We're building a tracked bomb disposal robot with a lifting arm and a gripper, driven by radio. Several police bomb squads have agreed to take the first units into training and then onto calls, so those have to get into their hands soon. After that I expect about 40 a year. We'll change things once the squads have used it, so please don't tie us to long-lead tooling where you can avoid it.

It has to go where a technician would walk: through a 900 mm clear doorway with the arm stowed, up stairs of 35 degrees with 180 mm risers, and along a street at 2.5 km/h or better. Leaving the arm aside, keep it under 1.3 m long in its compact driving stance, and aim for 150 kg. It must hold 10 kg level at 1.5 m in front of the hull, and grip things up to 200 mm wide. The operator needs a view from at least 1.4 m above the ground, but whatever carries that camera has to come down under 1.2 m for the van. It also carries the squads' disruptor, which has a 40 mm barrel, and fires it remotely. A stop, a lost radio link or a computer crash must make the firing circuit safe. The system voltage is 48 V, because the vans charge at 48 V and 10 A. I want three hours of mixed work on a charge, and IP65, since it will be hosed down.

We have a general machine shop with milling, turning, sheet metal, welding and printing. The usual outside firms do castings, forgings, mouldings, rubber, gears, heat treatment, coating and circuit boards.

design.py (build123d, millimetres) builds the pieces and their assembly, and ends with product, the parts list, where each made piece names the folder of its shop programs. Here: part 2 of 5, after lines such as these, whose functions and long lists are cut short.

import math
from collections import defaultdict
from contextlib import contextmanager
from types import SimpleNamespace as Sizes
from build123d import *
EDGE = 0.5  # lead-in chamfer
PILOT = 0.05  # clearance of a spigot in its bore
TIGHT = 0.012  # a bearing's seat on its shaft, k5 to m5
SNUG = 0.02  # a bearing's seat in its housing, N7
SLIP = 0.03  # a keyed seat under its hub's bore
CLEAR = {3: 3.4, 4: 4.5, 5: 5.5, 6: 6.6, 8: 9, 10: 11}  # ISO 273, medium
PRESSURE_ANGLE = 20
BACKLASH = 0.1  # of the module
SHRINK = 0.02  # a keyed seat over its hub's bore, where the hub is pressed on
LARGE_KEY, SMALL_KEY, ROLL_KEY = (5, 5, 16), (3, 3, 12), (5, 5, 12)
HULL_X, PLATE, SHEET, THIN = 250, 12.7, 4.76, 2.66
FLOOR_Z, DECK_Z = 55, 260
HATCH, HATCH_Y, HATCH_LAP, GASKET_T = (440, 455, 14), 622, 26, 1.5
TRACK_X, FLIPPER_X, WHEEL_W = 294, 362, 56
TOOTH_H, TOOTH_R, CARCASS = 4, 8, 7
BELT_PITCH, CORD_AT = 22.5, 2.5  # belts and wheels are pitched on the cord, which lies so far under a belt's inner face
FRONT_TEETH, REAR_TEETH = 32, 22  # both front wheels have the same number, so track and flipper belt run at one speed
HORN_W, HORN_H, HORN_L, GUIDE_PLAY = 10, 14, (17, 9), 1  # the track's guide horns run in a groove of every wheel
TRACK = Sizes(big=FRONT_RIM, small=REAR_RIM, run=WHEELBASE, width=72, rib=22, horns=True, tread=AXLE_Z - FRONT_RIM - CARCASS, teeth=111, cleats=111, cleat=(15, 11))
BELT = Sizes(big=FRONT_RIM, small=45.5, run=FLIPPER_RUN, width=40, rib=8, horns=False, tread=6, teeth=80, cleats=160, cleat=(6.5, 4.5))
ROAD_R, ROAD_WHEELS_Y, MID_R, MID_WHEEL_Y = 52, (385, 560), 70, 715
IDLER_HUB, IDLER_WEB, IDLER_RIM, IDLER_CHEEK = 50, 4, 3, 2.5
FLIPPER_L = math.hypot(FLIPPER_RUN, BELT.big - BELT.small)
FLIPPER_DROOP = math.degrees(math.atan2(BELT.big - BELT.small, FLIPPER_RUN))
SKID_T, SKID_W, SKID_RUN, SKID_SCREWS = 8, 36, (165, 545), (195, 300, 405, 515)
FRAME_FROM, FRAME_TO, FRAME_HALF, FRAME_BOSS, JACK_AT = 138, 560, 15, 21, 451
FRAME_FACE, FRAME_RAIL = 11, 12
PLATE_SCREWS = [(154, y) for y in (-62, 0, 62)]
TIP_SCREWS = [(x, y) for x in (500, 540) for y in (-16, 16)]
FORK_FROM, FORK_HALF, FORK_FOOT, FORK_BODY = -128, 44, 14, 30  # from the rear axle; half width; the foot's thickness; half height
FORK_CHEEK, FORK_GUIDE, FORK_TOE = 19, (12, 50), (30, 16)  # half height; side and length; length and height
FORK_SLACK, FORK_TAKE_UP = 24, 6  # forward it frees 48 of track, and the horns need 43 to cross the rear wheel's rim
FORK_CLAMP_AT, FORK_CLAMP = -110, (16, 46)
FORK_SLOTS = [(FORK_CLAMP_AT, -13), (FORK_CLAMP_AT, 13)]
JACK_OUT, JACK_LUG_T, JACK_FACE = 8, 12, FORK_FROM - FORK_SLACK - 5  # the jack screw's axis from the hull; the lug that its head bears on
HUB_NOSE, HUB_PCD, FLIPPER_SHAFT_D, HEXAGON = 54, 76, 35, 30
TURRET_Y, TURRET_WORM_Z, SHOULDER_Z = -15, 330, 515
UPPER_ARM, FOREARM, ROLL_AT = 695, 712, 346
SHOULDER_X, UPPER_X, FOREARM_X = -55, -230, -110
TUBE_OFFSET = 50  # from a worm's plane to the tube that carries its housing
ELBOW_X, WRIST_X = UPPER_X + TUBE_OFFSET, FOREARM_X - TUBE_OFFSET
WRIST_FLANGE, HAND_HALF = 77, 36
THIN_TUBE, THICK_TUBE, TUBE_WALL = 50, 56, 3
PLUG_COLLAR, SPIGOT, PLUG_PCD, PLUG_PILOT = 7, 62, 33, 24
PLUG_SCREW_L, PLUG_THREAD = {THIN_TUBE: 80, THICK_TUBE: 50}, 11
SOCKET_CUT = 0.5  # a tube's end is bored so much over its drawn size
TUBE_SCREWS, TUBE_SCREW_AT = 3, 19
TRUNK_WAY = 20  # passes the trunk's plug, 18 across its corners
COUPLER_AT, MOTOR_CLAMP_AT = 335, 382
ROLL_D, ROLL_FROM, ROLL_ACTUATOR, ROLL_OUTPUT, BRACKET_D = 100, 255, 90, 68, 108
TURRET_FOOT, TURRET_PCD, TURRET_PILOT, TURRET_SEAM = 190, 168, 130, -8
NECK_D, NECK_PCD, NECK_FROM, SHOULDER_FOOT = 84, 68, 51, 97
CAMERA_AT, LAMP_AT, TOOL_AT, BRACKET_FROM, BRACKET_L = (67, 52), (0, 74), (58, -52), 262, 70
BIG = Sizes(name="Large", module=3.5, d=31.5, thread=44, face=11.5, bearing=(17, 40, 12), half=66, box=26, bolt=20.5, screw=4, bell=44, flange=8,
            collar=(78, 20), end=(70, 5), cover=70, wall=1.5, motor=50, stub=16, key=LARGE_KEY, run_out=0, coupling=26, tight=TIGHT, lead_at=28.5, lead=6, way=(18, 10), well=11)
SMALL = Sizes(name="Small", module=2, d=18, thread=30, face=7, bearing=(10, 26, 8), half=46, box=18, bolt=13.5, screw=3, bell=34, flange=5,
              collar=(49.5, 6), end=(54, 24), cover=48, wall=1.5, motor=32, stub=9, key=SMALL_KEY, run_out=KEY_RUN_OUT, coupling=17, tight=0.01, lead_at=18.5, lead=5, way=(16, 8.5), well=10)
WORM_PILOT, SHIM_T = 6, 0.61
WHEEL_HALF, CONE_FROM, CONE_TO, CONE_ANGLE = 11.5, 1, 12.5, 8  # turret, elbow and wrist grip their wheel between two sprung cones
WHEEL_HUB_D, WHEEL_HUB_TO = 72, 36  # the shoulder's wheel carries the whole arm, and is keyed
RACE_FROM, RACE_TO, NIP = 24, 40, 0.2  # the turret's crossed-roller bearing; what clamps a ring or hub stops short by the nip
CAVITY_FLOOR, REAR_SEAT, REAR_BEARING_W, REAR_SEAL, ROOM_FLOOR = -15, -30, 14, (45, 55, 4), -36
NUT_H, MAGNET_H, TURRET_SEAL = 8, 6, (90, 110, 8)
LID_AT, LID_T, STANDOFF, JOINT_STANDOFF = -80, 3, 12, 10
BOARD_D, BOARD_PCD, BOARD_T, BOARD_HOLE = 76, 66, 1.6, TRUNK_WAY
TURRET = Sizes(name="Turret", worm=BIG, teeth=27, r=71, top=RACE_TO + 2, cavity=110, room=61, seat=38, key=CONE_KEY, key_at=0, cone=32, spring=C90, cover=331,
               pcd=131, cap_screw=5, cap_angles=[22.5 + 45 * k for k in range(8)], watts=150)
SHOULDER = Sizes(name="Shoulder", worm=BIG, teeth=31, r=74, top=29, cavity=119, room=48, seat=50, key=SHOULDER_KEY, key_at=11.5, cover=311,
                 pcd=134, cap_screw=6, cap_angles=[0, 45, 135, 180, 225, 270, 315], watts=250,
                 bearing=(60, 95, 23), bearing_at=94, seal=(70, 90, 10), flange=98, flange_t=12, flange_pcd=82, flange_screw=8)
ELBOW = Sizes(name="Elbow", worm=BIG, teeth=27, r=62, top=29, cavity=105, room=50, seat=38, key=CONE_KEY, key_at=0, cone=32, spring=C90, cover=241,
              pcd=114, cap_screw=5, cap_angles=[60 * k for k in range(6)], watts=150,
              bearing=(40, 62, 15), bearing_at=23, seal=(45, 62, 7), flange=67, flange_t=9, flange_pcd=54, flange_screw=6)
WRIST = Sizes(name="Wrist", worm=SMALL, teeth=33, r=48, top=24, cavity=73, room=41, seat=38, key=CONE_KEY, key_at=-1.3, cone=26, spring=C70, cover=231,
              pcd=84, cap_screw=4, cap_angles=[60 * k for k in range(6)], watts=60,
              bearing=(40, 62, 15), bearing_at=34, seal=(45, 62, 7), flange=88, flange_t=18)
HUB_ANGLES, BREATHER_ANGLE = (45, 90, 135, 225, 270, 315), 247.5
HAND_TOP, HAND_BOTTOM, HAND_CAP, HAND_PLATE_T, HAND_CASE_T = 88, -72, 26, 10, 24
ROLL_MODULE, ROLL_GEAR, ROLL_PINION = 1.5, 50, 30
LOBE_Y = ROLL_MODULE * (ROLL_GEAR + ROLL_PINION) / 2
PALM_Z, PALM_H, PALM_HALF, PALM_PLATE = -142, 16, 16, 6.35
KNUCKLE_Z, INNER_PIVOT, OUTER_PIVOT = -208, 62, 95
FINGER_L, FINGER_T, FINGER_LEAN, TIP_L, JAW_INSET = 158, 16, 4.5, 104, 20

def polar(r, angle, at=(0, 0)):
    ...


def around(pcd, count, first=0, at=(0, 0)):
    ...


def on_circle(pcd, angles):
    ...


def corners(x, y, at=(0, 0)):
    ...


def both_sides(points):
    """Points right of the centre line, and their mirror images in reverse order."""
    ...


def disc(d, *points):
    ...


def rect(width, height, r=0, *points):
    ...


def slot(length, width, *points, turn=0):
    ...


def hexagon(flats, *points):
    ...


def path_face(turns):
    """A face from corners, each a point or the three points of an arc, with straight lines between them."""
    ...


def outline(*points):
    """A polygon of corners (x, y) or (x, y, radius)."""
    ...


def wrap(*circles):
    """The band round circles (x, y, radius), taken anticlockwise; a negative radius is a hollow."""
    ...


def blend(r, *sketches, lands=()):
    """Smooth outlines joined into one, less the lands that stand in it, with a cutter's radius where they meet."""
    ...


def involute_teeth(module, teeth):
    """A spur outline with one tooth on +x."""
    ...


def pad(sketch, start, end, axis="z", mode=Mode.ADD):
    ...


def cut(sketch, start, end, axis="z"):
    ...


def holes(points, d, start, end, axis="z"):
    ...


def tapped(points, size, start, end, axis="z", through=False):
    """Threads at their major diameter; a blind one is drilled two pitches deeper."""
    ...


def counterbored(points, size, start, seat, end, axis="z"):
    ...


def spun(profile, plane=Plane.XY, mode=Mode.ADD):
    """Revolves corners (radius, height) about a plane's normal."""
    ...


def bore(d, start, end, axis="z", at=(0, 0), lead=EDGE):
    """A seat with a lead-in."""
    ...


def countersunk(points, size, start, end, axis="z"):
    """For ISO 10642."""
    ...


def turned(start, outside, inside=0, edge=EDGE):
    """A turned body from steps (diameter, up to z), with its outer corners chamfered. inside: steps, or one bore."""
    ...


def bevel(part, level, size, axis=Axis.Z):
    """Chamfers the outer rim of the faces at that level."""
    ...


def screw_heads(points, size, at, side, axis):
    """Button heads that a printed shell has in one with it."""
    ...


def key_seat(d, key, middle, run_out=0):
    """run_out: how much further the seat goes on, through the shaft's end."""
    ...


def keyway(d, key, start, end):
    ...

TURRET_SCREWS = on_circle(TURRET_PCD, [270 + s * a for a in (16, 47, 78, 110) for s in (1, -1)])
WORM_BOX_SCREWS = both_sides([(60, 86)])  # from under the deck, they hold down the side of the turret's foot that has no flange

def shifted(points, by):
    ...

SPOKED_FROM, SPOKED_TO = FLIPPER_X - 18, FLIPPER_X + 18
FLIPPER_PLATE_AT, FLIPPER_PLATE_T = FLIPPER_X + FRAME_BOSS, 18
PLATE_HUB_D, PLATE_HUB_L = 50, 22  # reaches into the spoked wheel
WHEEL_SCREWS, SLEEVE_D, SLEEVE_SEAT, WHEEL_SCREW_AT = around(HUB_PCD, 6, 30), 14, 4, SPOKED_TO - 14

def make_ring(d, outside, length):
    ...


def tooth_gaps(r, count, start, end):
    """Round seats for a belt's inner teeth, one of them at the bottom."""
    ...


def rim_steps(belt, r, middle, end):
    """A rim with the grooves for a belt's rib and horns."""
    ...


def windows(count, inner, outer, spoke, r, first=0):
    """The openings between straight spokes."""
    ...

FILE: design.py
def make_spoked_wheel():
    with BuildPart() as part:
        turned(SPOKED_FROM, rim_steps(BELT, BELT.big, FLIPPER_X, SPOKED_TO), HUB_NOSE)
        for face, web in ((SPOKED_FROM, FLIPPER_X - 5), (SPOKED_TO, FLIPPER_X + 11)):
            cut(disc(208) - disc(96), face, web)
        cut(windows(16, 50, 103, 5, 5.5), SPOKED_FROM, SPOKED_TO)
        tooth_gaps(BELT.big, FRONT_TEETH, SPOKED_FROM, SPOKED_TO)
        counterbored(WHEEL_SCREWS, 8, SPOKED_TO, WHEEL_SCREW_AT, SPOKED_FROM)
        holes(WHEEL_SCREWS, SLEEVE_D, SPOKED_FROM, SPOKED_FROM + SLEEVE_SEAT)
    return part.part


def idler_bore():
    """P7 seats, for outer rings that turn under their load; in aluminium they stay tight to 80 C.
    The thin hub yields most of the interference: the raceway closes by 0.008, of the C3 bearings' 0.013 to 0.028."""
    half, seat_d = WHEEL_W / 2, 42 - 1.5 * SNUG
    return [(seat_d, 12 - half), (36, half - 12), (seat_d, half)]


def make_rear_wheel():
    half = WHEEL_W / 2
    with BuildPart() as part:
        turned(-half, rim_steps(TRACK, TRACK.small, 0, half), idler_bore())
        for side in (1, -1):
            cut(disc(137) - disc(52), side * half, side * 8.5)
        cut(windows(5, 28, 58.5, 14, 10.5), -half, half)
        tooth_gaps(TRACK.small, REAR_TEETH, -half, half)
    return part.part


def make_idler(r):
    """A thin rim, which follows the groove for the track's horns, on a web."""
    half, groove, floor = WHEEL_W / 2, HORN_W / 2 + GUIDE_PLAY, r + TOOTH_H - HORN_H - GUIDE_PLAY
    with BuildPart() as part:
        turned(-half, [(2 * r, -groove), (2 * floor, groove), (2 * r, half)], idler_bore())
        for side in (1, -1):
            cut(disc(2 * (r - IDLER_RIM)) - disc(IDLER_HUB), side * half, side * (groove + IDLER_CHEEK))
            cut(disc(2 * (floor - IDLER_RIM)) - disc(IDLER_HUB), side * half, side * IDLER_WEB / 2)
    return part.part


def make_road_wheel():
    return make_idler(ROAD_R)


def make_mid_wheel():
    with BuildPart() as part:
        add(make_idler(MID_R))
        holes(around(81, 6), 24, -WHEEL_W / 2, WHEEL_W / 2)
    return part.part


def make_stub_axle():
    with BuildPart() as part:
        turned(HULL_X - TRACK_X, [(36, -WHEEL_W / 2 - 3), (26, -WHEEL_W / 2), (20 + TIGHT, WHEEL_W / 2 - 0.3)], CLEAR[8])
    return part.part


def make_rear_axle():
    with BuildPart() as part:
        turned(-WHEEL_W / 2 - 3, [(26, -WHEEL_W / 2), (20 + TIGHT, WHEEL_W / 2 - 0.3)], CLEAR[8])
    return part.part


def make_axle_spacer():
    return make_ring(20.2, 26, WHEEL_W - 24)


def make_tension_fork():
    """Slides between two guides on the hull, clamped through its slots; the jack screw in its foot pushes it back from the lug.
    Two toes reach forward past the lug, so that the track's peak pull pries the clamp screws with only 3 kN."""
    sole, foot, (toe_l, toe_h) = -FORK_HALF, FORK_FOOT - FORK_HALF, FORK_TOE
    with BuildPart() as part:
        pad(outline((FORK_FROM, -FORK_BODY), (-76, -FORK_BODY, 20), (-62, -FORK_CHEEK, 20), (19, -FORK_CHEEK, 18), (19, FORK_CHEEK, 18), (-62, FORK_CHEEK, 20),
                    (-76, FORK_BODY, 20), (FORK_FROM, FORK_BODY)), sole, FORK_HALF)
        pad(rect(2 * toe_l, 2 * FORK_BODY, 4, (FORK_FROM, 0)) - rect(2 * toe_l, 2 * (FORK_BODY - toe_h), 5, (FORK_FROM - toe_l, 0)), sole, foot)
        cut(rect(140, WHEEL_W + 6.1, 7, (-14, 0)), -FORK_BODY, FORK_BODY, "y")
        cut(rect(48, FORK_CLAMP[1] + 2, 10, (-101, 0)), FORK_HALF, foot)
        cut(slot(CLEAR[8] + FORK_SLACK + FORK_TAKE_UP, CLEAR[8], *shifted(FORK_SLOTS, ((FORK_SLACK - FORK_TAKE_UP) / 2, 0))), sole, foot)
        cut(slot(28, 8, (FORK_FROM + 28, 0)), sole, foot - 2)  # room for the jack screw's tip
        tapped([(0, sole + JACK_OUT)], 6, FORK_FROM, FORK_FROM + 18, "x", through=True)
        cut(slot(80, 18, (-31, 0)), FORK_HALF, FORK_HALF - 7)
        holes([(0, 0)], CLEAR[8], FORK_HALF, 0)
        tapped([(0, 0)], 8, sole, 0, through=True)
    return part.part


def make_fork_clamp():
    """Bridges both slots under the screws' heads: at 25 kN a screw it presses on the fork with 150 MPa."""
    with BuildPart() as part:
        pad(slot(*FORK_CLAMP[::-1], (FORK_CLAMP_AT, 0), turn=90), 0, SHEET)
        holes(FORK_SLOTS, 8.4, 0, SHEET)  # ISO 273, fine
    return part.part


def belt_point(belt, s, out=0.0):
    """The point so far along a belt's cord, and so far out of its inner face. The big wheel is at the origin, the lower run is level."""
    rise = 2 * math.atan2(belt.big - belt.small, belt.run)
    s %= belt_length(belt)
    small, small_arc = (belt.run, belt.small - belt.big), (math.pi - rise) * (belt.small + CORD_AT)
    if s < belt.run:
        return s, -belt.big - out
    if s < belt.run + small_arc:
        return polar(belt.small + out, math.degrees((s - belt.run) / (belt.small + CORD_AT)) - 90, small)
    if s < 2 * belt.run + small_arc:
        return polar(s - belt.run - small_arc, 180 - math.degrees(rise), polar(belt.small + out, 90 - math.degrees(rise), small))
    return polar(belt.big + out, math.degrees((s - belt_length(belt)) / (belt.big + CORD_AT)) - 90)


def belt_length(belt):
    rise = 2 * math.atan2(belt.big - belt.small, belt.run)
    return 2 * belt.run + (math.pi + rise) * belt.big + (math.pi - rise) * belt.small + math.tau * CORD_AT


def make_endless_belt(belt, rows):
    """Aramid-corded rubber: teeth, a rib and the track's horns inside, rows (from, to, stagger) of cleats outside."""
    half, length = belt.width / 2, belt_length(belt)
    band = lambda out: wrap((0, 0, belt.big + out), (belt.run, belt.small - belt.big, belt.small + out))
    foot = math.sqrt(TOOTH_R ** 2 - (TOOTH_R - TOOTH_H - 1) ** 2)
    tooth = lambda s: path_face([[belt_point(belt, s - foot, 1), belt_point(belt, s, -TOOTH_H), belt_point(belt, s + foot, 1)]]).face()
    block = lambda s, root, crest, low, high: outline(*[belt_point(belt, s + ds / 2, out) for ds, out in ((-root, low), (-crest, high), (crest, high), (root, low))]).face()
    with BuildPart() as part:
        pad(band(CARCASS) - band(0), -half, half)
        pad(band(1) - band(-TOOTH_H), -belt.rib / 2, belt.rib / 2)
        if belt.horns:
            pad(Sketch([block(length * k / belt.teeth, *HORN_L, 1 - TOOTH_H, -HORN_H) for k in range(belt.teeth)]), -HORN_W / 2, HORN_W / 2)
        teeth = Sketch([tooth(length * k / belt.teeth) for k in range(belt.teeth)])
        for side in (1, -1):
            pad(teeth, side * belt.rib / 2, side * half)
        for start, end, stagger in rows:
            pad(Sketch([block(length * (k + stagger) / belt.cleats, *belt.cleat, CARCASS - 1, CARCASS + belt.tread) for k in range(belt.cleats)]), start, end)
    return part.part


def make_track():
    return make_endless_belt(TRACK, [(-TRACK.width / 2, 0, 0), (0, TRACK.width / 2, 0.5)])


def make_flipper_belt():
    return make_endless_belt(BELT, [(-BELT.width / 2, BELT.width / 2, 0)])


# ================================================================ flipper: x runs from the axle to the tip, z = 0 is the belt's middle
def skid_plane(side):
    """The frame's edge under a skid; its x runs along the belt."""
    normal = Vector(*polar(1, side * (90 - FLIPPER_DROOP)), 0)
    return Plane(normal * (BELT.big - TOOTH_H - SKID_T - 0.2), (*polar(1, -side * FLIPPER_DROOP), 0), normal)


def frame_edge(x):
    return (BELT.big - TOOTH_H - SKID_T - 0.2) / math.cos(math.radians(FLIPPER_DROOP)) - x * math.tan(math.radians(FLIPPER_DROOP))


def taper(start, end, inset, r):
    return outline((start, inset - frame_edge(start), r), (end, inset - frame_edge(end), r), (end, frame_edge(end) - inset, r), (start, frame_edge(start) - inset, r))


def make_flipper_frame():
    wide, narrow = (frame_edge(x) - FRAME_RAIL for x in (170, JACK_AT))
    with BuildPart() as part:
        pad(taper(FRAME_FROM, FRAME_TO, 0, 4), -FRAME_HALF, FRAME_BOSS)
        cut(rect(400, 200, 0, (370, 0)), FRAME_FACE, FRAME_BOSS)
        cut(outline((170, -wide, 11), (JACK_AT, -narrow, 11), (JACK_AT, narrow, 11), (170, wide, 11),
                    (170, 34, 11), (222, 34, 6), (222, -34, 6), (170, -34, 11)), -FRAME_HALF, FRAME_HALF)
        cut(rect(130, 56.2, 10.5, (FRAME_TO - 30, 0)), FRAME_HALF, -6)
        cut(slot(48, 24, (196, 0), turn=90), -FRAME_HALF, 4)
        cut(slot(46, 22, (154, -31), (154, 31), turn=90), -FRAME_HALF, FRAME_BOSS - 5)
        tapped(PLATE_SCREWS, 8, FRAME_BOSS, FRAME_BOSS - 20)
        tapped(TIP_SCREWS, 6, -6, -FRAME_HALF, through=True)
        tapped([(0, 0)], 6, JACK_AT, 466, "x", through=True)
        for side in (1, -1):
            tapped([(x, 0) for x in SKID_SCREWS if x < JACK_AT], 5, 0, -FRAME_RAIL - 1, skid_plane(side), through=True)
            tapped([(x, 0) for x in SKID_SCREWS if x > JACK_AT], 5, 0, -10, skid_plane(side))
    return part.part


def make_flipper_plate():
    """Ribbed behind, with a long hub: 100 N from the side move the flipper's tip by 4 mm, and it has 8 to the track."""
    with BuildPart() as part:
        pad(wrap((0, 0, 36), (156, -68, 13), (156, 68, 13)), 0, FLIPPER_PLATE_T)
        bevel(part, FLIPPER_PLATE_T, 1.5)
        pad(disc(PLATE_HUB_D), -PLATE_HUB_L, 0)
        cut(hexagon(HEXAGON), -PLATE_HUB_L, FLIPPER_PLATE_T)
        cut(outline((42, -30, 11), (134, -61, 11), (134, 61, 11), (42, 30, 11)), 0, FLIPPER_PLATE_T - 3)
        holes(PLATE_SCREWS, CLEAR[8], 0, FLIPPER_PLATE_T)
    return part.part


def make_skid():
    start, end = SKID_RUN
    with BuildPart() as part:
        pad(rect(end - start, SKID_W, 6, ((start + end) / 2, 0)), 0, SKID_T)
        bevel(part, SKID_T, 3)
        counterbored([(x, 0) for x in SKID_SCREWS], 6, SKID_T, 4, 0)
    return part.part


def make_tip_arm():
    with BuildPart() as part:
        pad(outline((474, -28, 11), (FLIPPER_L + 28, -28, 27), (FLIPPER_L + 28, 28, 27), (474, 28, 11)), -6, 8)
        bore(42 - SNUG, -6, 6, at=(FLIPPER_L, 0))
        holes([(FLIPPER_L, 0)], 36, 6, 8)
        cut(slot(20, 7.5, *TIP_SCREWS), -6, 8)
    return part.part


def make_tip_clamp():
    with BuildPart() as part:
        pad(rect(76, 54, 5, (520, 0)), 8, 20)
        bevel(part, 20, 1.5)
        holes(TIP_SCREWS, CLEAR[6], 20, 8)
    return part.part


def make_tip_disc():
    """Half of a tip wheel; its flange keeps the belt on."""
    with BuildPart() as part:
        turned(6, [(26, 9), (2 * (BELT.small - TOOTH_H), 20.5), (104, 24)], [(20.05, 17), (64, 24)])
    return part.part


def make_tip_axle():
    with BuildPart() as part:
        turned(-21, [(30, -17), (20 + TIGHT, 16.5)])
        tapped([(0, 0)], 8, 16.5, 0)
    return part.part


def make_tip_cap():
    return make_ring(CLEAR[8], 58, 5)


# ================================================================ worm joints
BOARD_SCREWS = around(BOARD_PCD, 3, 120 - 15)
PLUG_SCREWS, SPACER_SCREWS = around(PLUG_PCD, 6, 30), around(62, 6, 30)
SEAT_SCREWS = [(y, x) for x, y in PLUG_SCREWS]  # the same, on a face across x
HOOD_SCREWS = [(-54, 72), (55, 45), *on_circle(112, (215, 325))]
ELBOW_LID_SCREWS = [(-56, 78), (0, 80), (56, 78), (-56, 25), (58, 28), *on_circle(110, (215, 270, 325))]
WRIST_LID_SCREWS = [(-55, 59), (48, 53), (49, -24), *[polar(51, angle, (-6, 0)) for angle in (180, 210, 240, 270, 300)]]
DRUM_SCREWS = around(128, 4, 22.5)
HAND_MOUNT = corners(18, 31.5)


def centres(joint):
    return (joint.worm.d + joint.worm.module * joint.teeth) / 2


def worm_lead(worm):
    return math.pi * worm.module


def cap_top(joint):
    return joint.bearing_at + joint.bearing[2] + 2 + joint.seal[2]


def well_at(joint):
    """The motor's lead comes into the board room here."""
    return joint.worm.half - joint.worm.well - 4 * joint.worm.screw - 1, centres(joint) - 1


def lead_way(worm):
    """An open slot for the motor's lead. Its two plugs pass one after the other: 9.85 x 7.55 over the latch for the phases, 10.5 x 3.2 for brake and encoder."""
    return slot(*worm.way, (0, worm.lead_at)) + rect(*worm.way, 0, (0, worm.lead_at + worm.way[1] / 2))


def stub_length(worm):
    """Of the worm's stub and of the gearmotor's, which meet in the coupling."""
    return worm.bell / 2 - 3


def stub_key_at(worm):
    """From a stub's root."""
    return worm.key[2] / 2 + 0.3


def springs_top(joint):
    return CONE_TO + 2 * joint.spring.fitted


def make_worm(worm):
    """Single start, right hand, between two journals; the stub is keyed for the coupling."""
    journal, _, width = worm.bearing
    outer, tip, root = worm.half - WORM_PILOT, worm.d / 2 + worm.module, worm.d / 2 - 1.25 * worm.module
    neck, lead, end = 2 * root - 0.75, worm_lead(worm), worm.half + 1 + stub_length(worm)
    half = lambda r: lead / 4 + (r - worm.d / 2) * math.tan(math.radians(PRESSURE_ANGLE))
    section = Plane.XZ * outline((root, -half(root)), (tip + 0.2, -half(tip + 0.2)), (tip + 0.2, half(tip + 0.2)), (root, half(root)))
    groove = Solid.sweep(section.face(), Wire([Edge.make_helix(lead, lead, worm.d / 2)]), is_frenet=True)
    turns = math.ceil(worm.thread / 2 / lead + 0.5)
    with BuildPart() as part:
        turned(-outer, [(journal + worm.tight, width - outer), (neck, -worm.thread / 2), (2 * tip, worm.thread / 2), (neck, outer - width), (journal + worm.tight, worm.half + 1),
                        (worm.stub - 0.02, end)])
        for k in range(-turns, turns):
            add(Pos(0, 0, k * lead) * groove, mode=Mode.SUBTRACT)
        key_seat(worm.stub, worm.key, worm.half + 1 + stub_key_at(worm), worm.run_out)
    return part.part


def make_large_worm():
    return make_worm(BIG)


def make_small_worm():
    return make_worm(SMALL)


def make_coupling(worm):
    """Two keys in each stub. At rated and peak torque they see 94 and 117 MPa in the shoulder, 49 and 81 in turret and elbow, 96 and 139 in the wrist."""
    length = 2 * stub_length(worm) + 0.8
    with BuildPart() as part:
        turned(0, [(worm.coupling, length)], worm.stub, edge=0.3)
        keyway(worm.stub, worm.key, 0, length)
    return part.part


def make_large_coupling():
    return make_coupling(BIG)


def make_small_coupling():
    return make_coupling(SMALL)


def gap_arcs(joint, z):
    """The gap that the worm's thread rolls out of its wheel at that height: a flank inward, the round root, a flank outward."""
    m, r = joint.worm.module, joint.worm.d / 2
    pitch_r, lean = m * joint.teeth / 2, math.tan(math.radians(PRESSURE_ANGLE))
    deepest, highest = math.sqrt((r + m) ** 2 - z ** 2), r - 1.15 * m

    def rolled(side, reach):
        """Where the wheel is touched by the thread's point that reaches so far from the worm's axis."""
        rho, x = math.hypot(reach, z), centres(joint) - reach
        y = side * ((math.pi / 4 + BACKLASH / 2) * m - (rho - r) * lean) + m / 2 * math.atan2(z, reach)
        contact = (pitch_r - x) / (side * lean * reach / rho + m / 2 * z / rho ** 2)
        return Vector(x, contact).rotate(Axis.Z, math.degrees((y - contact) / pitch_r))

    right, left = ([rolled(side, reach) for reach in (deepest, 0.55 * deepest + 0.45 * highest, highest)] for side in (-1, 1))
    root = (right[0] + left[0]) / 2 + 0.38 * (left[0] - right[0]).rotate(Axis.Z, 90)
    return [right[::-1], [right[0], root, left[0]], left]


def cone_at(joint, z):
    return joint.cone + (abs(z) - WHEEL_HALF / 2) * math.tan(math.radians(CONE_ANGLE)), z


def wheel_blank(joint):
    """A throated rim. The shoulder's has a long hub; the others are bored to a cone from each face."""
    worm = joint.worm
    pitch_d = worm.module * joint.teeth
    with BuildPart() as part:
        pad(disc(pitch_d + 2.6 * worm.module), -worm.face, worm.face)
        pad(disc(pitch_d - worm.module), -WHEEL_HALF, WHEEL_HALF)
        Torus(centres(joint), worm.d / 2 - worm.module, mode=Mode.SUBTRACT)
        if joint is SHOULDER:
            pad(disc(WHEEL_HUB_D), -CONE_TO, WHEEL_HUB_TO)
            bore(joint.seat, WHEEL_HUB_TO, -CONE_TO)
        else:
            spun([(0, -WHEEL_HALF), *[cone_at(joint, z) for z in (-WHEEL_HALF, -CONE_FROM / 4, CONE_FROM / 4, WHEEL_HALF)], (0, WHEEL_HALF)], mode=Mode.SUBTRACT)
    return part.part


def gap_angles(joint):
    """One tooth stands on +x."""
    return [360 * (k + 0.5) / joint.teeth for k in range(joint.teeth)]


def make_worm_wheel(joint):
    """The gaps wrap the worm, which bears on them along lines across the whole face. Pearlitic ductile iron, EN-GJS-700-2, yields at 420 MPa
    and suits a hardened worm that slides at 0.1 m/s in grease. With the peak torque on one tooth the roots see 190 MPa in shoulder, turret and elbow
    and 230 in the wrist, the cones' hoop tension included; the shoulder's flanks see 700 MPa at rated torque."""
    heights = [(joint.worm.face + EDGE) * k / 3 for k in range(-3, 4)]
    with BuildPart() as gap:
        loft([Pos(0, 0, z) * path_face(gap_arcs(joint, z)).face() for z in heights])
    with BuildPart() as part:
        add(wheel_blank(joint))
        add([Rot(0, 0, angle) * gap.part for angle in gap_angles(joint)], mode=Mode.SUBTRACT)
        if joint is SHOULDER:
            keyway(joint.seat, joint.key, -CONE_TO, WHEEL_HUB_TO)
    return part.part


def make_shoulder_wheel():
    """Pressed on two keys, so that worm and brake hold the arm without friction in between. The keys see 91 MPa at rated torque and 113 at the peak."""
    return make_worm_wheel(SHOULDER)


def make_elbow_wheel():
    """The turret has the same."""
    return make_worm_wheel(ELBOW)


def make_wrist_wheel():
    return make_worm_wheel(WRIST)


def make_cone(joint):
    """Keyed to the output shaft. Two of them are the joint's torque limiter, which gives to a blow on the arm as it does to the motor.
    The wheel is slipped on the bench, which seats the cones, and the spacer over the springs is faced to the slip torque."""
    with BuildPart() as part:
        spun([(0, CONE_FROM), cone_at(joint, CONE_FROM), cone_at(joint, WHEEL_HALF), (cone_at(joint, WHEEL_HALF)[0], CONE_TO), (0, CONE_TO)])
        bore(joint.seat, CONE_TO, CONE_FROM, lead=0.3)
        keyway(joint.seat, joint.key, CONE_FROM, CONE_TO)
        if joint.worm is BIG:
            holes(on_circle(joint.cone + joint.seat / 2, [side * angle for side in (1, -1) for angle in range(35, 150, 22)]), joint.cone - joint.seat / 2 - 6, CONE_FROM, CONE_TO)
    return part.part


def make_elbow_cone():
    return make_cone(ELBOW)


def make_wrist_cone():
    return make_cone(WRIST)


def make_wheel_washer():
    """Clamped between the rear bearing and the shaft's step, or the hub of the shoulder's wheel. The turret's is faced to set that bearing."""
    with BuildPart() as part:
        turned(REAR_SEAT + REAR_BEARING_W, [(43, CAVITY_FLOOR - 0.5), (54, -CONE_TO)], 35.2, edge=0.2)
    return part.part


def make_locknut_m32():
    """M32 x 1.5, with holes for a face spanner; the rear seal runs on its rim."""
    with BuildPart() as part:
        turned(-NUT_H, [(REAR_SEAL[0], -1), (43, 0)], 32, edge=0.4)
        holes(around(38.5, 4, 45), 3, -NUT_H, 4 - NUT_H)
    return part.part


def spring_pilot(joint):
    """A spacer's nose, which centres both disc springs."""
    return joint.spring.bore - 0.3, springs_top(joint)

def make_turret_spacer():
    """Clamps the crossed-roller bearing's inner ring, and seats the disc springs."""
    with BuildPart() as part:
        turned(CONE_TO + 0.5, [spring_pilot(TURRET), (92, RACE_FROM)], TURRET.seat + 0.2, edge=0.3)
        countersunk(SPACER_SCREWS, 5, springs_top(TURRET), RACE_FROM)
    return part.part


def make_spacer(joint, sleeve):
    """From the disc springs to the front bearing; its length gives them their force."""
    with BuildPart() as part:
        turned(CONE_TO + 0.5, [spring_pilot(joint), sleeve, (joint.bearing[0] + 8, joint.bearing_at)], joint.seat + 0.2, edge=0.2)
    return part.part


def make_shoulder_spacer():
    """From the wheel's hub to the front bearing."""
    joint = SHOULDER
    with BuildPart() as part:
        turned(WHEEL_HUB_TO, [(57, joint.bearing_at - 5), (joint.bearing[0] + 8, joint.bearing_at)], joint.seat + 0.2, edge=0.2)
    return part.part


def make_elbow_spacer():
    return make_spacer(ELBOW, (52, ELBOW.bearing_at - 1))


def make_wrist_spacer():
    return make_spacer(WRIST, (44, WRIST.bearing_at - 3))


SHAFT_END = REAR_SEAT - NUT_H - MAGNET_H


def shaft_tail(nip=0):
    """Stub for the encoder's magnet, M32 x 1.5 for the locknut, its relief, and the rear bearing's seat."""
    return [(28, REAR_SEAT - NUT_H), (32, REAR_SEAT - 1.5), (29.6, REAR_SEAT + 2), (35 + TIGHT, nip - CONE_TO)]


def output_shaft(joint, *beyond):
    inner, top = joint.bearing_at + joint.bearing[2], cap_top(joint) + 1
    nip, fit = (NIP, SHRINK) if joint is SHOULDER else (0, -SLIP)
    turned(SHAFT_END, [*shaft_tail(nip), (joint.seat + fit, joint.bearing_at + 0.5), (joint.bearing[0] + TIGHT, inner), (joint.seal[0], top), (joint.flange, top + joint.flange_t), *beyond], TRUNK_WAY)
    if joint is SHOULDER:
        for d, floor in ((32, WHEEL_HUB_TO + 4), (40, 96)):
            holes([(0, 0)], d, top + joint.flange_t, floor)
    key_seat(joint.seat, joint.key, joint.key_at)
    return top, top + joint.flange_t


def make_hub_shaft(joint):
    with BuildPart() as part:
        under, face = output_shaft(joint)
        tapped(on_circle(joint.flange_pcd, HUB_ANGLES), joint.flange_screw, face, under, through=True)
        holes(on_circle(joint.flange_pcd, [180]), 5, face, under)
    return part.part


def make_shoulder_shaft():
    return make_hub_shaft(SHOULDER)


def make_elbow_shaft():
    return make_hub_shaft(ELBOW)


def make_wrist_shaft():
    with BuildPart() as part:
        under, face = output_shaft(WRIST, (30 - PILOT, WRIST_FLANGE + 3))
        tapped(HAND_MOUNT, 6, face, under, through=True)
        holes(around(WRIST.pcd, 6, 45), 10.5, face, under)  # a key reaches the cap's screws through these
    return part.part


def radial(count, first=0):
    """Planes that face outward round z; each one's y runs along z."""
    return [Plane((0, 0, 0), (*polar(1, a + 90), 0), (*polar(1, a), 0)) for a in (first + 360 * k / count for k in range(count))]


def make_turret_shaft():
    shoulder = RACE_FROM + NIP
    with BuildPart() as part:
        turned(SHAFT_END, [*shaft_tail(), (TURRET.seat - SLIP, shoulder), (80 + TIGHT, RACE_TO), (TURRET_SEAL[0], NECK_FROM), (50 - 0.03, 86)], TRUNK_WAY)
        key_seat(TURRET.seat, TURRET.key, TURRET.key_at)
        tapped(SPACER_SCREWS, 5, shoulder, shoulder + 14)
        for plane in radial(4):
            tapped([(0, 66)], 8, 25, 8, plane, through=True)
    return part.part


def make_turret_neck():
    top = SHOULDER_Z - SHOULDER_FOOT - TURRET_WORM_Z
    with BuildPart() as part:
        turned(NECK_FROM, [(NECK_D, top), (56 - PILOT, top + 2)], 50)
        counterbored(around(NECK_PCD, 8, 22.5), 6, NECK_FROM, NECK_FROM + 9.5, top)
        for plane in radial(4):
            holes([(0, 66)], 8.2, 42, 20, plane)
            holes([(0, 66)], 13.5, 42, 35, plane)
    return part.part


def gear_rooms(joint, lid):
    """What every worm housing has inside: the wheel's cavity, the worm's bore, the seats of the rear bearing and its seal, and the board room."""
    worm, y = joint.worm, centres(joint)
    bore(joint.cavity, joint.top, CAVITY_FLOOR)
    bore(55 - SNUG, CAVITY_FLOOR, REAR_SEAT)
    holes([(0, 0)], 48, REAR_SEAT, ROOM_FLOOR)
    bore(REAR_SEAL[1], ROOM_FLOOR, ROOM_FLOOR + REAR_SEAL[2])
    if worm is BIG:
        cut(disc(joint.cavity) - disc(65), CAVITY_FLOOR, REAR_SEAT + 3)  # holds the grease
    cut(wrap((0, 0, joint.room), (*well_at(joint), worm.well)), lid, ROOM_FLOOR)
    cut(slot(2 * worm.well + 10, 2 * worm.well, *shifted([well_at(joint)], (-5, 0))), ROOM_FLOOR, min(worm.way[1] / 2 - worm.lead_at, CAVITY_FLOOR - 1))
    for side in (1, -1):
        bore(worm.bearing[1] - SNUG, side * worm.half, 0, "x", (y, 0))
        tapped(corners(worm.bolt, worm.bolt, (y, 0)), worm.screw, side * worm.half, side * (worm.half - 2.5 * worm.screw), "x")
    cut(slot(*worm.way, (y, -worm.lead_at)), worm.half, well_at(joint)[0], "x")
    tapped(on_circle(joint.pcd, joint.cap_angles), joint.cap_screw, joint.top, joint.top - 1.9 * joint.cap_screw)
    tapped(BOARD_SCREWS, 3, ROOM_FLOOR, ROOM_FLOOR + 6)


def plug_seat(face, z=-TUBE_OFFSET):
    """Pilot bore, the trunk's way and six M6 for a tube plug, on a face across x."""
    bore(PLUG_PILOT, face, face - 2.5, "x", (0, z), 0.3)
    holes([(0, z)], TRUNK_WAY, face, 0, "x")
    tapped(shifted(SEAT_SCREWS, (0, z)), 6, face, face - PLUG_THREAD - 1.5, "x")


def worm_box(joint, start, r=3):
    top = centres(joint) + joint.worm.box + r
    return rect(2 * joint.worm.half, top - start, r, (0, (top + start) / 2))


def make_turret_housing():
    deck = DECK_Z - TURRET_WORM_Z
    foot = deck + 19
    with BuildPart() as part:
        pad(blend(10.5, disc(TURRET_FOOT), worm_box(TURRET, 0)), deck, foot)
        pad(blend(10.5, disc(2 * TURRET.r + 2), worm_box(TURRET, 0)), foot, TURRET_SEAM)
        pad(blend(10.5, disc(2 * TURRET.r), worm_box(TURRET, 0)), TURRET_SEAM, TURRET.top)
        pad(disc(TURRET_PILOT), deck - 3, deck)
        bevel(part, deck - 3, 1)
        gear_rooms(TURRET, deck - 3)
        cut(rect(116, 44, 11, (0, 62)), deck - 3, ROOM_FLOOR)
        bore(120 - SNUG, TURRET.top, RACE_FROM)
        counterbored(TURRET_SCREWS, 8, foot, deck + 13, deck)
        tapped(WORM_BOX_SCREWS, 6, deck, deck + 14)
    return part.part


def make_turret_ring():
    """Its spigot bears on the crossed-roller bearing's split outer ring while its flange stands off the housing by the nip: the screws clamp that ring
    with 30 kN, and the arm's moment asks for 19. The lip seal lies flush in its raised middle."""
    flange, top = TURRET.top + 6, TURRET.top + TURRET_SEAL[2]
    with BuildPart() as part:
        turned(RACE_TO, [(120 - SNUG - PILOT, TURRET.top + NIP), (2 * TURRET.r, flange), (120, top)], [(104, TURRET.top), (TURRET_SEAL[1], top)])
        holes(on_circle(TURRET.pcd, TURRET.cap_angles), CLEAR[5], flange, TURRET.top)
    return part.part


def make_shoulder_housing():
    neck = (0, SHOULDER_X)
    with BuildPart() as part:
        pad(blend(10.5, disc(2 * SHOULDER.r), rect(2 * BIG.half, SHOULDER_FOOT, 1, (0, SHOULDER_FOOT / 2))), -48, SHOULDER.top)
        pad(outline((-BIG.half + 1, -48), (-BIG.half + 1, -104, 14), (BIG.half - 1, -104, 14), (BIG.half - 1, -48)), SHOULDER_FOOT - 13, SHOULDER_FOOT, "y")
        gear_rooms(SHOULDER, -48)
        cut(rect(92, 54, 11, (0, 53)), -48, ROOM_FLOOR)
        tapped(HOOD_SCREWS, 4, -48, -38)
        bore(56, SHOULDER_FOOT, SHOULDER_FOOT - 2.5, "y", neck)
        holes([(0, SHOULDER_X - 4)], TRUNK_WAY, SHOULDER_FOOT, SHOULDER_FOOT - 13, "y")
        bolts = around(NECK_PCD, 8, 22.5, neck)
        tapped([p for p in bolts if p[1] < ROOM_FLOOR], 6, SHOULDER_FOOT, SHOULDER_FOOT - 17, "y", through=True)
        tapped([p for p in bolts if p[1] > ROOM_FLOOR], 6, SHOULDER_FOOT, SHOULDER_FOOT - 14, "y")
    return part.part


def make_shoulder_hood():
    """Covers the shoulder's board and the trunk's bend; its sides have two ribs each, its sloping face a sunk field."""
    foot, slope = SHOULDER_FOOT - 14, 25
    face = Plane((0, foot - 8, -122), (1, 0, 0), (0, *polar(1, 270 - slope)))
    arch = lambda inset: wrap((0, 0, 62 - inset), (56, foot - 6, 6 - inset), (-56, foot - 6, 6 - inset))
    with BuildPart() as room:
        pad(arch(3), -48, -119)
        cut(rect(300, 400), -4, 80, face)
        holes(HOOD_SCREWS, 14, -48, -122)
    with BuildPart() as part:
        pad(arch(0), -48, -122)
        pad(disc(8, *both_sides([(61, -4), (61, 51)])), -48, -122)
        cut(rect(300, 400), 0, 80, face)
        pad(rect(104, 142, 10, (0, 73)), -6, 1, face)
        add(room.part, mode=Mode.SUBTRACT)
        cut(rect(80, 120, 5, (0, 73)), 1, 0, face)
        screw_heads(both_sides([(36, 7.5)]), 4, 1, 1, face)  # the face is in one with the hood
        counterbored(HOOD_SCREWS, 4, -122, -52, -48)
        cut(trunk_notch(), foot, foot - 4, "y")
    return part.part


def trunk_notch():
    return rect(TRUNK_WAY + 2, 48, 8, (0, -48))


def make_hood_gasket():
    """Closes the gap under the hood, round the trunk's way into the turret."""
    with BuildPart() as part:
        pad(rect(42, 34, 2, (0, -65)) - trunk_notch(), 0, GASKET_T)
    return part.part


def elbow_outline():
    top = centres(ELBOW) + BIG.box
    return outline((-BIG.half, -ELBOW.r, ELBOW.r), (BIG.half, -ELBOW.r, 36), (BIG.half, top + 3, 3), (-BIG.half, top + 3, 3))


def make_elbow_housing():
    with BuildPart() as part:
        pad(elbow_outline(), LID_AT, ELBOW.top)
        gear_rooms(ELBOW, LID_AT)
        cut(rect(100, 50, 11, (0, 48)) + rect(44, 40, 10.5, (-28, 67), (28, 67), (-39, 51), (-39, -2)), LID_AT, ROOM_FLOOR)
        plug_seat(BIG.half)
        tapped(ELBOW_LID_SCREWS, 4, LID_AT, LID_AT + 9)
    return part.part


def wrist_outline():
    return wrap((-6, 0, 58), (47, -27, 10), (47, 52, 10), (-54, 58, 10))


def make_wrist_housing():
    with BuildPart() as part:
        pad(wrist_outline(), LID_AT, -25)
        pad(blend(10.5, disc(2 * WRIST.r), worm_box(WRIST, 0, 1)), -25, WRIST.top)
        gear_rooms(WRIST, LID_AT)
        cut(disc(SMALL.way[0] + 1.6, (well_at(WRIST)[0], centres(WRIST))), ROOM_FLOOR, SMALL.way[1] / 2 - SMALL.lead_at)  # the motor's plugs turn here
        cut(rect(88, 52, 11, (-6, 33)) + disc(92, (-6, 0)), LID_AT, ROOM_FLOOR)
        plug_seat(57)
        tapped(WRIST_LID_SCREWS, 4, LID_AT, LID_AT + 9)
    return part.part


def make_lid(shape, screws):
    with BuildPart() as part:
        pad(shape, LID_AT - LID_T, LID_AT)
        bevel(part, LID_AT - LID_T, 2)
        holes(screws, CLEAR[4], LID_AT - LID_T, LID_AT)
    return part.part


def make_elbow_lid():
    return make_lid(elbow_outline(), ELBOW_LID_SCREWS)


def make_wrist_lid():
    return make_lid(wrist_outline(), WRIST_LID_SCREWS)


def cap_bore(joint):
    """Bearing seat, the lip that it stops on, and the seal's seat."""
    inner = joint.bearing_at + joint.bearing[2]
    return [(joint.bearing[1] - SNUG, inner), (joint.seal[1] - 7, inner + 2), (joint.seal[1], cap_top(joint))]


def make_shoulder_cap():
    joint = SHOULDER
    with BuildPart() as part:
        turned(joint.top - 5, [(joint.cavity - PILOT, joint.top + SHIM_T), (2 * joint.r, joint.top + 8), (106, cap_top(joint))], [(96, 90), *cap_bore(joint)])
        holes(on_circle(joint.pcd, joint.cap_angles), CLEAR[6], joint.top + 8, joint.top)
        tapped(DRUM_SCREWS, 4, joint.top + 8, joint.top, through=True)
    return part.part


def make_shoulder_drum():
    """Shell round the shoulder's bearing cap, with a stud on top and a square bulge low on its front."""
    foot, top = SHOULDER.top + 8, cap_top(SHOULDER)
    with BuildPart() as room:
        turned(foot, [(145, 59), (160, 69), (180, 101), (170, 115), (180, top - 3), (106.8, top)], edge=0)
        pad(rect(34, 50, 2, (-52, 78)), foot + 3, 79)
    with BuildPart() as part:
        turned(foot, [(150, 56), (166, 66), (186, 104), (176, 112), (186, top)], edge=1)
        pad(rect(40, 56, 5, (-52, 78)), foot, 82)
        add(room.part, mode=Mode.SUBTRACT)
        pad(disc(12, (0, 85)), -91, -99, "y")
        pad(disc(20, *DRUM_SCREWS), foot, foot + 4)
        counterbored(DRUM_SCREWS, 4, top, foot + 4, foot)
    return part.part


def make_elbow_cap():
    joint = ELBOW
    with BuildPart() as part:
        turned(joint.bearing_at + 0.5, [(joint.cavity - PILOT, joint.top + SHIM_T), (2 * joint.r, joint.top + 6), (90, cap_top(joint))], cap_bore(joint))
        holes(on_circle(joint.pcd, joint.cap_angles), CLEAR[5], joint.top + 6, joint.top)
    return part.part


def make_wrist_cap():
    joint = WRIST
    with BuildPart() as part:
        turned(joint.top - 4, [(joint.cavity - PILOT, joint.top + SHIM_T), (2 * joint.r, cap_top(joint))], cap_bore(joint), edge=1)
        counterbored(on_circle(joint.pcd, joint.cap_angles), 4, cap_top(joint), joint.top + 24, joint.top)
    return part.part


def make_cap_shim(joint):
    """Under a cap's flange, it sets the tapered roller pair: 0.05 laminations are peeled off until the shaft turns without end play."""
    with BuildPart() as part:
        pad(disc(2 * joint.r) - disc(joint.cavity + 0.4), 0, SHIM_T)
        holes(on_circle(joint.pcd, joint.cap_angles), CLEAR[joint.cap_screw], 0, SHIM_T)
    return part.part


def make_shoulder_shim():
    return make_cap_shim(SHOULDER)


def make_elbow_shim():
    return make_cap_shim(ELBOW)


def make_wrist_shim():
    return make_cap_shim(WRIST)


def worm_cap_outline(worm):
    return rect(2 * worm.box, 2 * worm.box, worm.box - worm.bolt)


def make_worm_shim(worm):
    """Sets the worm's angular-contact pair in the same way."""
    with BuildPart() as part:
        pad(worm_cap_outline(worm) - disc(worm.bearing[1] + 0.4), 0, SHIM_T)
        holes(corners(worm.bolt, worm.bolt), CLEAR[worm.screw], 0, SHIM_T)
    return part.part


def make_large_worm_shim():
    return make_worm_shim(BIG)


def make_small_worm_shim():
    return make_worm_shim(SMALL)


def make_worm_cap(worm):
    """Closes the worm's bore and bears on the far bearing."""
    seat = worm.bearing[1]
    with BuildPart() as part:
        pad(worm_cap_outline(worm), SHIM_T, 4)
        bevel(part, 4, 1)
        pad(disc(seat - PILOT), -WORM_PILOT, SHIM_T)
        bevel(part, -WORM_PILOT, EDGE)
        cut(disc(seat - 6), -WORM_PILOT, -2)
        holes(corners(worm.bolt, worm.bolt), CLEAR[worm.screw], 4, 0)
    return part.part


def make_large_worm_cap():
    return make_worm_cap(BIG)


def make_small_worm_cap():
    return make_worm_cap(SMALL)


def make_motor_bell(worm):
    """Holds the near bearing, houses the coupling, and carries gearmotor and cover. The motor's lead runs through its wall."""
    seat, collar = worm.bearing[1], worm.collar[1]
    with BuildPart() as part:
        turned(-WORM_PILOT, [(seat - PILOT, 0), (worm.cover, 2.5), worm.collar, (worm.cover - 2 * worm.wall - 0.3, worm.bell)], seat - 5)
        holes(corners(worm.bolt, worm.bolt), CLEAR[worm.screw], worm.bell, 0)
        cut(slot(*worm.way, (0, worm.lead_at)), collar, 0)
        cut(lead_way(worm), worm.bell, collar)
        for plane in radial(2):
            tapped([(0, collar + 10)], 4, worm.cover / 2, seat / 2 - 4, plane, through=True)
    return part.part


def make_large_motor_bell():
    return make_motor_bell(BIG)


def make_small_motor_bell():
    return make_motor_bell(SMALL)


def make_tube(d, wall, length, levels, count, size, first=0):
    """Drawn tube with rings of screw holes."""
    with BuildPart() as part:
        pad(disc(d) - disc(d - 2 * wall), 0, length)
        for plane in radial(count, first):
            holes([(0, z) for z in levels], CLEAR[size], d / 2, d / 2 - wall - 2, plane)
    return part.part


def make_motor_cover(joint):
    return make_tube(joint.worm.cover, joint.worm.wall, joint.cover, (10, joint.cover - 6), 2, 4)


def make_turret_motor_cover():
    return make_motor_cover(TURRET)


def make_shoulder_motor_cover():
    return make_motor_cover(SHOULDER)


def make_elbow_motor_cover():
    return make_motor_cover(ELBOW)


def make_wrist_motor_cover():
    return make_motor_cover(WRIST)


def make_cover_end(worm):
    inside = worm.cover - 2 * worm.wall
    with BuildPart() as part:
        turned(-12, [(inside - 0.3, 0), worm.end], [(inside - 14, worm.end[1] - 3), (0, worm.end[1])], edge=1)
        for plane in radial(2):
            tapped([(0, -6)], 4, inside / 2, inside / 2 - 8, plane, through=True)
    return part.part


def make_large_cover_end():
    return make_cover_end(BIG)


def make_small_cover_end():
    return make_cover_end(SMALL)


# ================================================================ links
SHOULDER_HUB, ELBOW_HUB = Sizes(r=55, flat=56, room=62, tube=SHOULDER_X - UPPER_X), Sizes(r=38, flat=50, room=34, tube=FOREARM_X - ELBOW_X)
TUBES = {  # diameter, start and end along the link
    "Lower arm tube": (THIN_TUBE, SHOULDER_HUB.flat + PLUG_COLLAR, COUPLER_AT),
    "Upper arm tube": (THICK_TUBE, COUPLER_AT + PLUG_COLLAR, UPPER_ARM - BIG.half - PLUG_COLLAR),
    "Rear forearm tube": (THIN_TUBE, ELBOW_HUB.flat + PLUG_COLLAR, ROLL_FROM),
    "Front forearm tube": (THICK_TUBE, ROLL_AT + PLUG_COLLAR, FOREARM - 57 - PLUG_COLLAR)}
ROLL_SCREWS = around(78, 8, 22.5)
BRACKET_SCREWS, TOOL_SCREWS = [(0, 15), (0, 35), (0, 55)], [(TOOL_AT[0], 18), (TOOL_AT[0], 52)]
SADDLES_AT, SADDLE_TOP, BOX_SCREWS = (95, 165), 33, [(-14, 6), (14, 6)]
BOX_SOCKETS, BOX_PLUG_END, PLUG_SLOT = (138, 151), SADDLE_TOP - 7.7, (26, 13)  # the trunk's plugs, 15.85 x 10.55, pass the tube's slot
DUCT_AT, DUCT, DUCT_WALL = sum(BOX_SOCKETS) / 2, (20, 30), 5


def make_arm_hub(joint, hub):
    """Sits over an output flange and turns the trunk into the tube."""
    under = cap_top(joint) + 1
    face, end = under + joint.flange_t, hub.tube + 28
    with BuildPart() as part:
        pad(wrap((0, 0, hub.r), (hub.flat - 6, -26, 6), (hub.flat - 6, 26, 6)), under, end)
        bevel(part, end, 4)
        bore(joint.flange + PILOT, under, face)
        cut(disc(hub.room), face, end - 6)
        counterbored(on_circle(joint.flange_pcd, HUB_ANGLES), joint.flange_screw, end, under + 40, face)
        holes(on_circle(joint.flange_pcd, [180]), 5.2, face, face + 10)
        plug_seat(hub.flat, hub.tube)
        if joint is SHOULDER:
            holes([(0, hub.tube)], 8, hub.r, hub.r - 12, radial(1, BREATHER_ANGLE)[0])
            holes([(0, hub.tube)], 6.8, hub.r, 0, radial(1, BREATHER_ANGLE)[0])
    return part.part


def make_shoulder_hub():
    return make_arm_hub(SHOULDER, SHOULDER_HUB)


def make_elbow_hub():
    return make_arm_hub(ELBOW, ELBOW_HUB)


def socket_d(tube):
    return tube - 2 * TUBE_WALL + SOCKET_CUT


def spigot_d(tube):
    """A close fit, which retaining compound fills."""
    return socket_d(tube) - PILOT


def spigot_threads(tube, level, inner):
    for plane in radial(TUBE_SCREWS):
        tapped([(0, level)], 6, spigot_d(tube) / 2, inner, plane, through=True)


def make_tube_plug(tube):
    """The thick one is cupped down to its screws' heads."""
    end, floor = PLUG_COLLAR + SPIGOT, PLUG_SCREW_L[tube] - PLUG_THREAD
    with BuildPart() as part:
        turned(-2, [(PLUG_PILOT - PILOT, 0), (THICK_TUBE, PLUG_COLLAR), (spigot_d(tube), end)], [(TRUNK_WAY, floor), (44, end)] if floor < end else TRUNK_WAY)
        holes(PLUG_SCREWS, CLEAR[6], end, 0)
        spigot_threads(tube, PLUG_COLLAR + TUBE_SCREW_AT, 8)
    return part.part


def make_thin_plug():
    return make_tube_plug(THIN_TUBE)


def make_thick_plug():
    return make_tube_plug(THICK_TUBE)


def make_arm_coupler():
    with BuildPart() as part:
        turned(-SPIGOT, [(spigot_d(THIN_TUBE), 0), (THICK_TUBE + 2, PLUG_COLLAR), (spigot_d(THICK_TUBE), PLUG_COLLAR + SPIGOT)], [(31, PLUG_COLLAR), (37, PLUG_COLLAR + SPIGOT)])
        spigot_threads(THIN_TUBE, -TUBE_SCREW_AT, 10)
        spigot_threads(THICK_TUBE, PLUG_COLLAR + TUBE_SCREW_AT, 10)
    return part.part


def make_link_tube(name):
    d, start, end = TUBES[name]
    length = end - start
    with BuildPart() as part:
        add(make_tube(d, TUBE_WALL, length, (TUBE_SCREW_AT, length - TUBE_SCREW_AT), TUBE_SCREWS, 6))
        bore(socket_d(d), 0, SPIGOT + 1)
        bore(socket_d(d), length, length - SPIGOT - 1)
    return part.part


def make_lower_arm_tube():
    return make_link_tube("Lower arm tube")


def make_upper_arm_tube():
    return make_link_tube("Upper arm tube")


def make_rear_forearm_tube():
    with BuildPart() as part:
        add(make_link_tube("Rear forearm tube"))
        cut(slot(*PLUG_SLOT, (0, DUCT_AT - TUBES["Rear forearm tube"][1]), turn=90), 0, THIN_TUBE / 2, "y")
    return part.part


def duct_section():
    return rect(DUCT[0] + 2 * DUCT_WALL, DUCT[1] + 2 * DUCT_WALL, 2 + DUCT_WALL) - rect(*DUCT, 2)


def make_plug_duct():
    """Bonded on the rear forearm tube round its slot, it houses the plugs under the firing box. The tube lies along y."""
    with BuildPart() as part:
        pad(duct_section(), 15, SADDLE_TOP - 1)
        cut(disc(THIN_TUBE), -DUCT[1], DUCT[1], "y")
    return part.part


def make_duct_gasket():
    """The firing box squeezes it by a third."""
    with BuildPart() as part:
        pad(duct_section(), 0, GASKET_T)
    return part.part


def make_front_forearm_tube():
    return make_link_tube("Front forearm tube")


def make_motor_stay():
    """Ties the end of the elbow's motor cover to the upper arm."""
    span = math.hypot(TUBE_OFFSET, centres(ELBOW))
    with BuildPart() as part:
        pad(blend(10.5, disc(THICK_TUBE + 12), disc(BIG.cover + 7, (span, 0)), rect(span, 36, 0, (span / 2, 0))), 0, 16)
        bore(THICK_TUBE + 0.3, 16, 0)
        bore(BIG.cover + 0.4, 16, 0, at=(span, 0))
        tapped([(0, 8)], 5, -THICK_TUBE / 2 - 6, -THICK_TUBE / 2 + 1, "x", through=True)
    return part.part


def make_roll_housing():
    """Its shoulder takes the disruptor's recoil from the tool bracket."""
    length = ROLL_AT - ROLL_FROM - 1
    with BuildPart() as part:
        turned(-SPIGOT, [(spigot_d(THIN_TUBE), 0), (BRACKET_D, BRACKET_FROM - ROLL_FROM), (ROLL_D, length)], [(31, 8), (ROLL_ACTUATOR + PILOT, length)], edge=1)
        holes(ROLL_SCREWS, CLEAR[5], 0, 8)
        tapped(shifted(BRACKET_SCREWS, (0, BRACKET_FROM - ROLL_FROM)), 4, -ROLL_D / 2, 1 - ROLL_ACTUATOR / 2, "x", through=True)
        spigot_threads(THIN_TUBE, -TUBE_SCREW_AT, 10)
    return part.part


def make_tool_bracket():
    """Screwed round the roll housing; holds the arm's camera and lamp, and has a ribbed clamp for a 40 mm disruptor."""
    x, y = TOOL_AT
    with BuildPart() as part:
        pad(wrap((0, 0, BRACKET_D / 2), (19, -63, -10.5), (x - 14, y - 16, 14), (x + 16, y - 16, 14), (x + 16, y + 16, 14), (72, -3, -16), (*CAMERA_AT, 33),
                 (33, 84, -10.5), (*LAMP_AT, 21), (-30, 59, -10.5)), 0, BRACKET_L)
        for d, at in ((ROLL_D + 0.1, (0, 0)), (54.2, CAMERA_AT), (30.2, LAMP_AT), (40.2, TOOL_AT)):
            bore(d, BRACKET_L, 0, at=at)
        cut(rect(70, 7, 0, *[(y, z) for z in (14, 28, 42, 56)]), x + 30, x + 26, "x")
        holes(BRACKET_SCREWS, CLEAR[4], -BRACKET_D / 2, 1 - ROLL_D / 2, "x")
        tapped([(CAMERA_AT[0], 35)], 5, CAMERA_AT[1] + 33, CAMERA_AT[1] + 26, "y", through=True)
        tapped([(LAMP_AT[0], 35)], 5, LAMP_AT[1] + 21, LAMP_AT[1] + 14, "y", through=True)
        tapped(TOOL_SCREWS, 6, y - 30, y - 19, "y", through=True)
    return part.part


def make_box_saddle():
    with BuildPart() as part:
        pad(wrap((0, 0, THIN_TUBE / 2 + 5), (20, SADDLE_TOP - 3, 3), (-20, SADDLE_TOP - 3, 3)), 0, 12)
        bore(THIN_TUBE + 0.3, 12, 0)
        tapped(BOX_SCREWS, 4, SADDLE_TOP, SADDLE_TOP - 7, "y")
        tapped([(0, 6)], 5, -THIN_TUBE / 2 - 5, 1 - THIN_TUBE / 2, "y", through=True)
    return part.part


# ================================================================ hand: z up from the wrist axis, x toward the wrist
HAND_SCREWS = corners(28, 36)
LOBES = [(0, -LOBE_Y), (0, LOBE_Y)]
LOBE_SCREWS = around(34, 4, 45)
PLATE_UNDER = HAND_BOTTOM - HAND_PLATE_T
CASE_UNDER = PLATE_UNDER - HAND_CASE_T
SPINDLE_KEY, ROLL_GEAR_BORE, ROLL_BORE, ROLL_KEY_AT, SPIN_SHAFT_D = (6, 6, 12), 45.05, 14, -17, 17
PALM_SCREWS, PALM_PLATE_SCREWS = corners(23, 7.5), [(s * 34, PALM_Z - PALM_H / 2) for s in (1, -1)]
GRIP_MOTOR_SCREWS = around(22, 4, 45)


def hand_flange():
    return wrap((0, -LOBE_Y, 32), (15, -20, 30), (15, 20, 30), (0, LOBE_Y, 32), (-15, 20, 30), (-15, -20, 30))


def make_hand_body():
    """Roll motor in the front lobe, grip motor and slip ring in the middle, their driver in the rear lobe."""
    with BuildPart() as part:
        pad(outline(*both_sides([(26, -LOBE_Y - 26, 25), (26, -52, 11), (HAND_HALF, -42, 8), (HAND_HALF, 42, 8), (26, 52, 11), (26, LOBE_Y + 26, 25)])), HAND_BOTTOM, HAND_TOP)
        holes([(0, 0)], 51, HAND_TOP, HAND_BOTTOM)
        holes(LOBES, 46, HAND_TOP, HAND_BOTTOM)
        for face in (HAND_TOP, HAND_BOTTOM):
            holes(corners(17.5, 31.5), 12, face, math.copysign(25, face))
        bore(30, HAND_HALF, 0, "x")
        cut(rect(46, 136, 11, (0, (HAND_TOP + HAND_BOTTOM) / 2)), -HAND_HALF, 7 - HAND_HALF, "x")
        counterbored([(y, z) for z, y in HAND_MOUNT], 6, -HAND_HALF, 6 - HAND_HALF, HAND_HALF, "x")
        tapped(HAND_SCREWS, 5, HAND_TOP, HAND_TOP - 12)
        tapped(HAND_SCREWS, 5, HAND_BOTTOM, HAND_BOTTOM + 13)
    return part.part


def make_hand_cap():
    top = HAND_TOP + HAND_CAP
    with BuildPart() as part:
        pad(wrap((0, -LOBE_Y, 31), (20, -30, 20), (20, 30, 20), (0, LOBE_Y, 31), (-20, 30, 20), (-20, -30, 20)), HAND_TOP, top)
        bevel(part, top, 3)
        cut(slot(2 * LOBE_Y + 42, 42, turn=90), HAND_TOP, top - 5)
        counterbored(HAND_SCREWS, 5, top, top - 6, HAND_TOP)
        holes([(-14, 0), (14, 0)], CLEAR[3], top, top - 5)
    return part.part


def make_hand_plate():
    with BuildPart() as part:
        pad(hand_flange(), PLATE_UNDER, HAND_BOTTOM)
        bore(58 - SNUG, PLATE_UNDER, PLATE_UNDER + 7)
        holes([(0, 0)], 53, HAND_BOTTOM, PLATE_UNDER)
        for lobe in LOBES:
            bore(24, HAND_BOTTOM, PLATE_UNDER, at=lobe)
            counterbored(shifted(LOBE_SCREWS, lobe), 4, PLATE_UNDER, PLATE_UNDER + 5, HAND_BOTTOM)
        holes(HAND_SCREWS, CLEAR[5], HAND_BOTTOM, PLATE_UNDER)
    return part.part


def make_hand_gear_case():
    with BuildPart() as part:
        pad(hand_flange(), CASE_UNDER, PLATE_UNDER)
        bevel(part, CASE_UNDER, 3)
        cut(blend(3, disc(81), disc(52, *LOBES)), PLATE_UNDER, PLATE_UNDER - 15)
        bore(58 - SNUG, PLATE_UNDER - 15, CASE_UNDER + 2)
        holes([(0, 0)], 52, CASE_UNDER + 2, CASE_UNDER)
        counterbored(HAND_SCREWS, 5, CASE_UNDER, CASE_UNDER + 5, PLATE_UNDER)
    return part.part


def make_roll_spindle():
    """M42 x 1.5 for the locknut. The grip motor stands on its inner floor, the ball screw's bearing lies in its mouth."""
    with BuildPart() as part:
        turned(PALM_Z, [(60, CASE_UNDER - 1), (50, CASE_UNDER + 2), (45 + TIGHT, -76), (39.6, -72), (42, -66)], [(32 - SNUG, PALM_Z + 15.9), (29, -110), (14, -106), (33, -66)])
        key_seat(45, SPINDLE_KEY, PLATE_UNDER - 7.5)
        holes(GRIP_MOTOR_SCREWS, CLEAR[3], -110, -106)
        tapped(PALM_SCREWS, 5, PALM_Z, PALM_Z + 11)
    return part.part


def make_locknut_m42():
    """M42 x 1.5, no wider than the thin bearing's inner ring, with notches for a hook spanner."""
    with BuildPart() as part:
        turned(-NUT_H, [(50, 0)], 42, edge=0.3)
        cut(slot(8, 4, (27.3, 0), (-27.3, 0)) + slot(8, 4, (0, 27.3), (0, -27.3), turn=90), -NUT_H, -3)
    return part.part


def make_slip_ring_carrier():
    """Bonded on the grip motor's end; it turns the slip ring's rotor."""
    with BuildPart() as part:
        turned(-10, [(34, 14), (14, 42)], [(30.1, 0), (24, 10), (8.1, 42)])
    return part.part


def make_roll_gear():
    with BuildPart() as part:
        pad(involute_teeth(ROLL_MODULE, ROLL_GEAR), 1.5, 13.5)
        pad(disc(49.5), 0, 15)
        bore(ROLL_GEAR_BORE, 0, 15)
        keyway(45, SPINDLE_KEY, 0, 15)
    return part.part


def make_roll_pinion():
    """Its two keys see 60 MPa at the rated 15 N m and 86 at the peak."""
    with BuildPart() as part:
        pad(involute_teeth(ROLL_MODULE, ROLL_PINION), 0.5, 14)
        bore(ROLL_BORE, 14, 0.5)
        keyway(ROLL_BORE, ROLL_KEY, 0.5, 14)
    return part.part


# ================================================================ gripper: the fingers move in x and z
PIVOTS = [(s * x, KNUCKLE_Z) for s in (1, -1) for x in (INNER_PIVOT, OUTER_PIVOT)]
TIP_HALF = 13


def finger_swing(opening):
    """Angle of the finger links from plumb, outward."""
    return math.degrees(math.asin((opening / 2 + JAW_INSET - INNER_PIVOT) / FINGER_L))
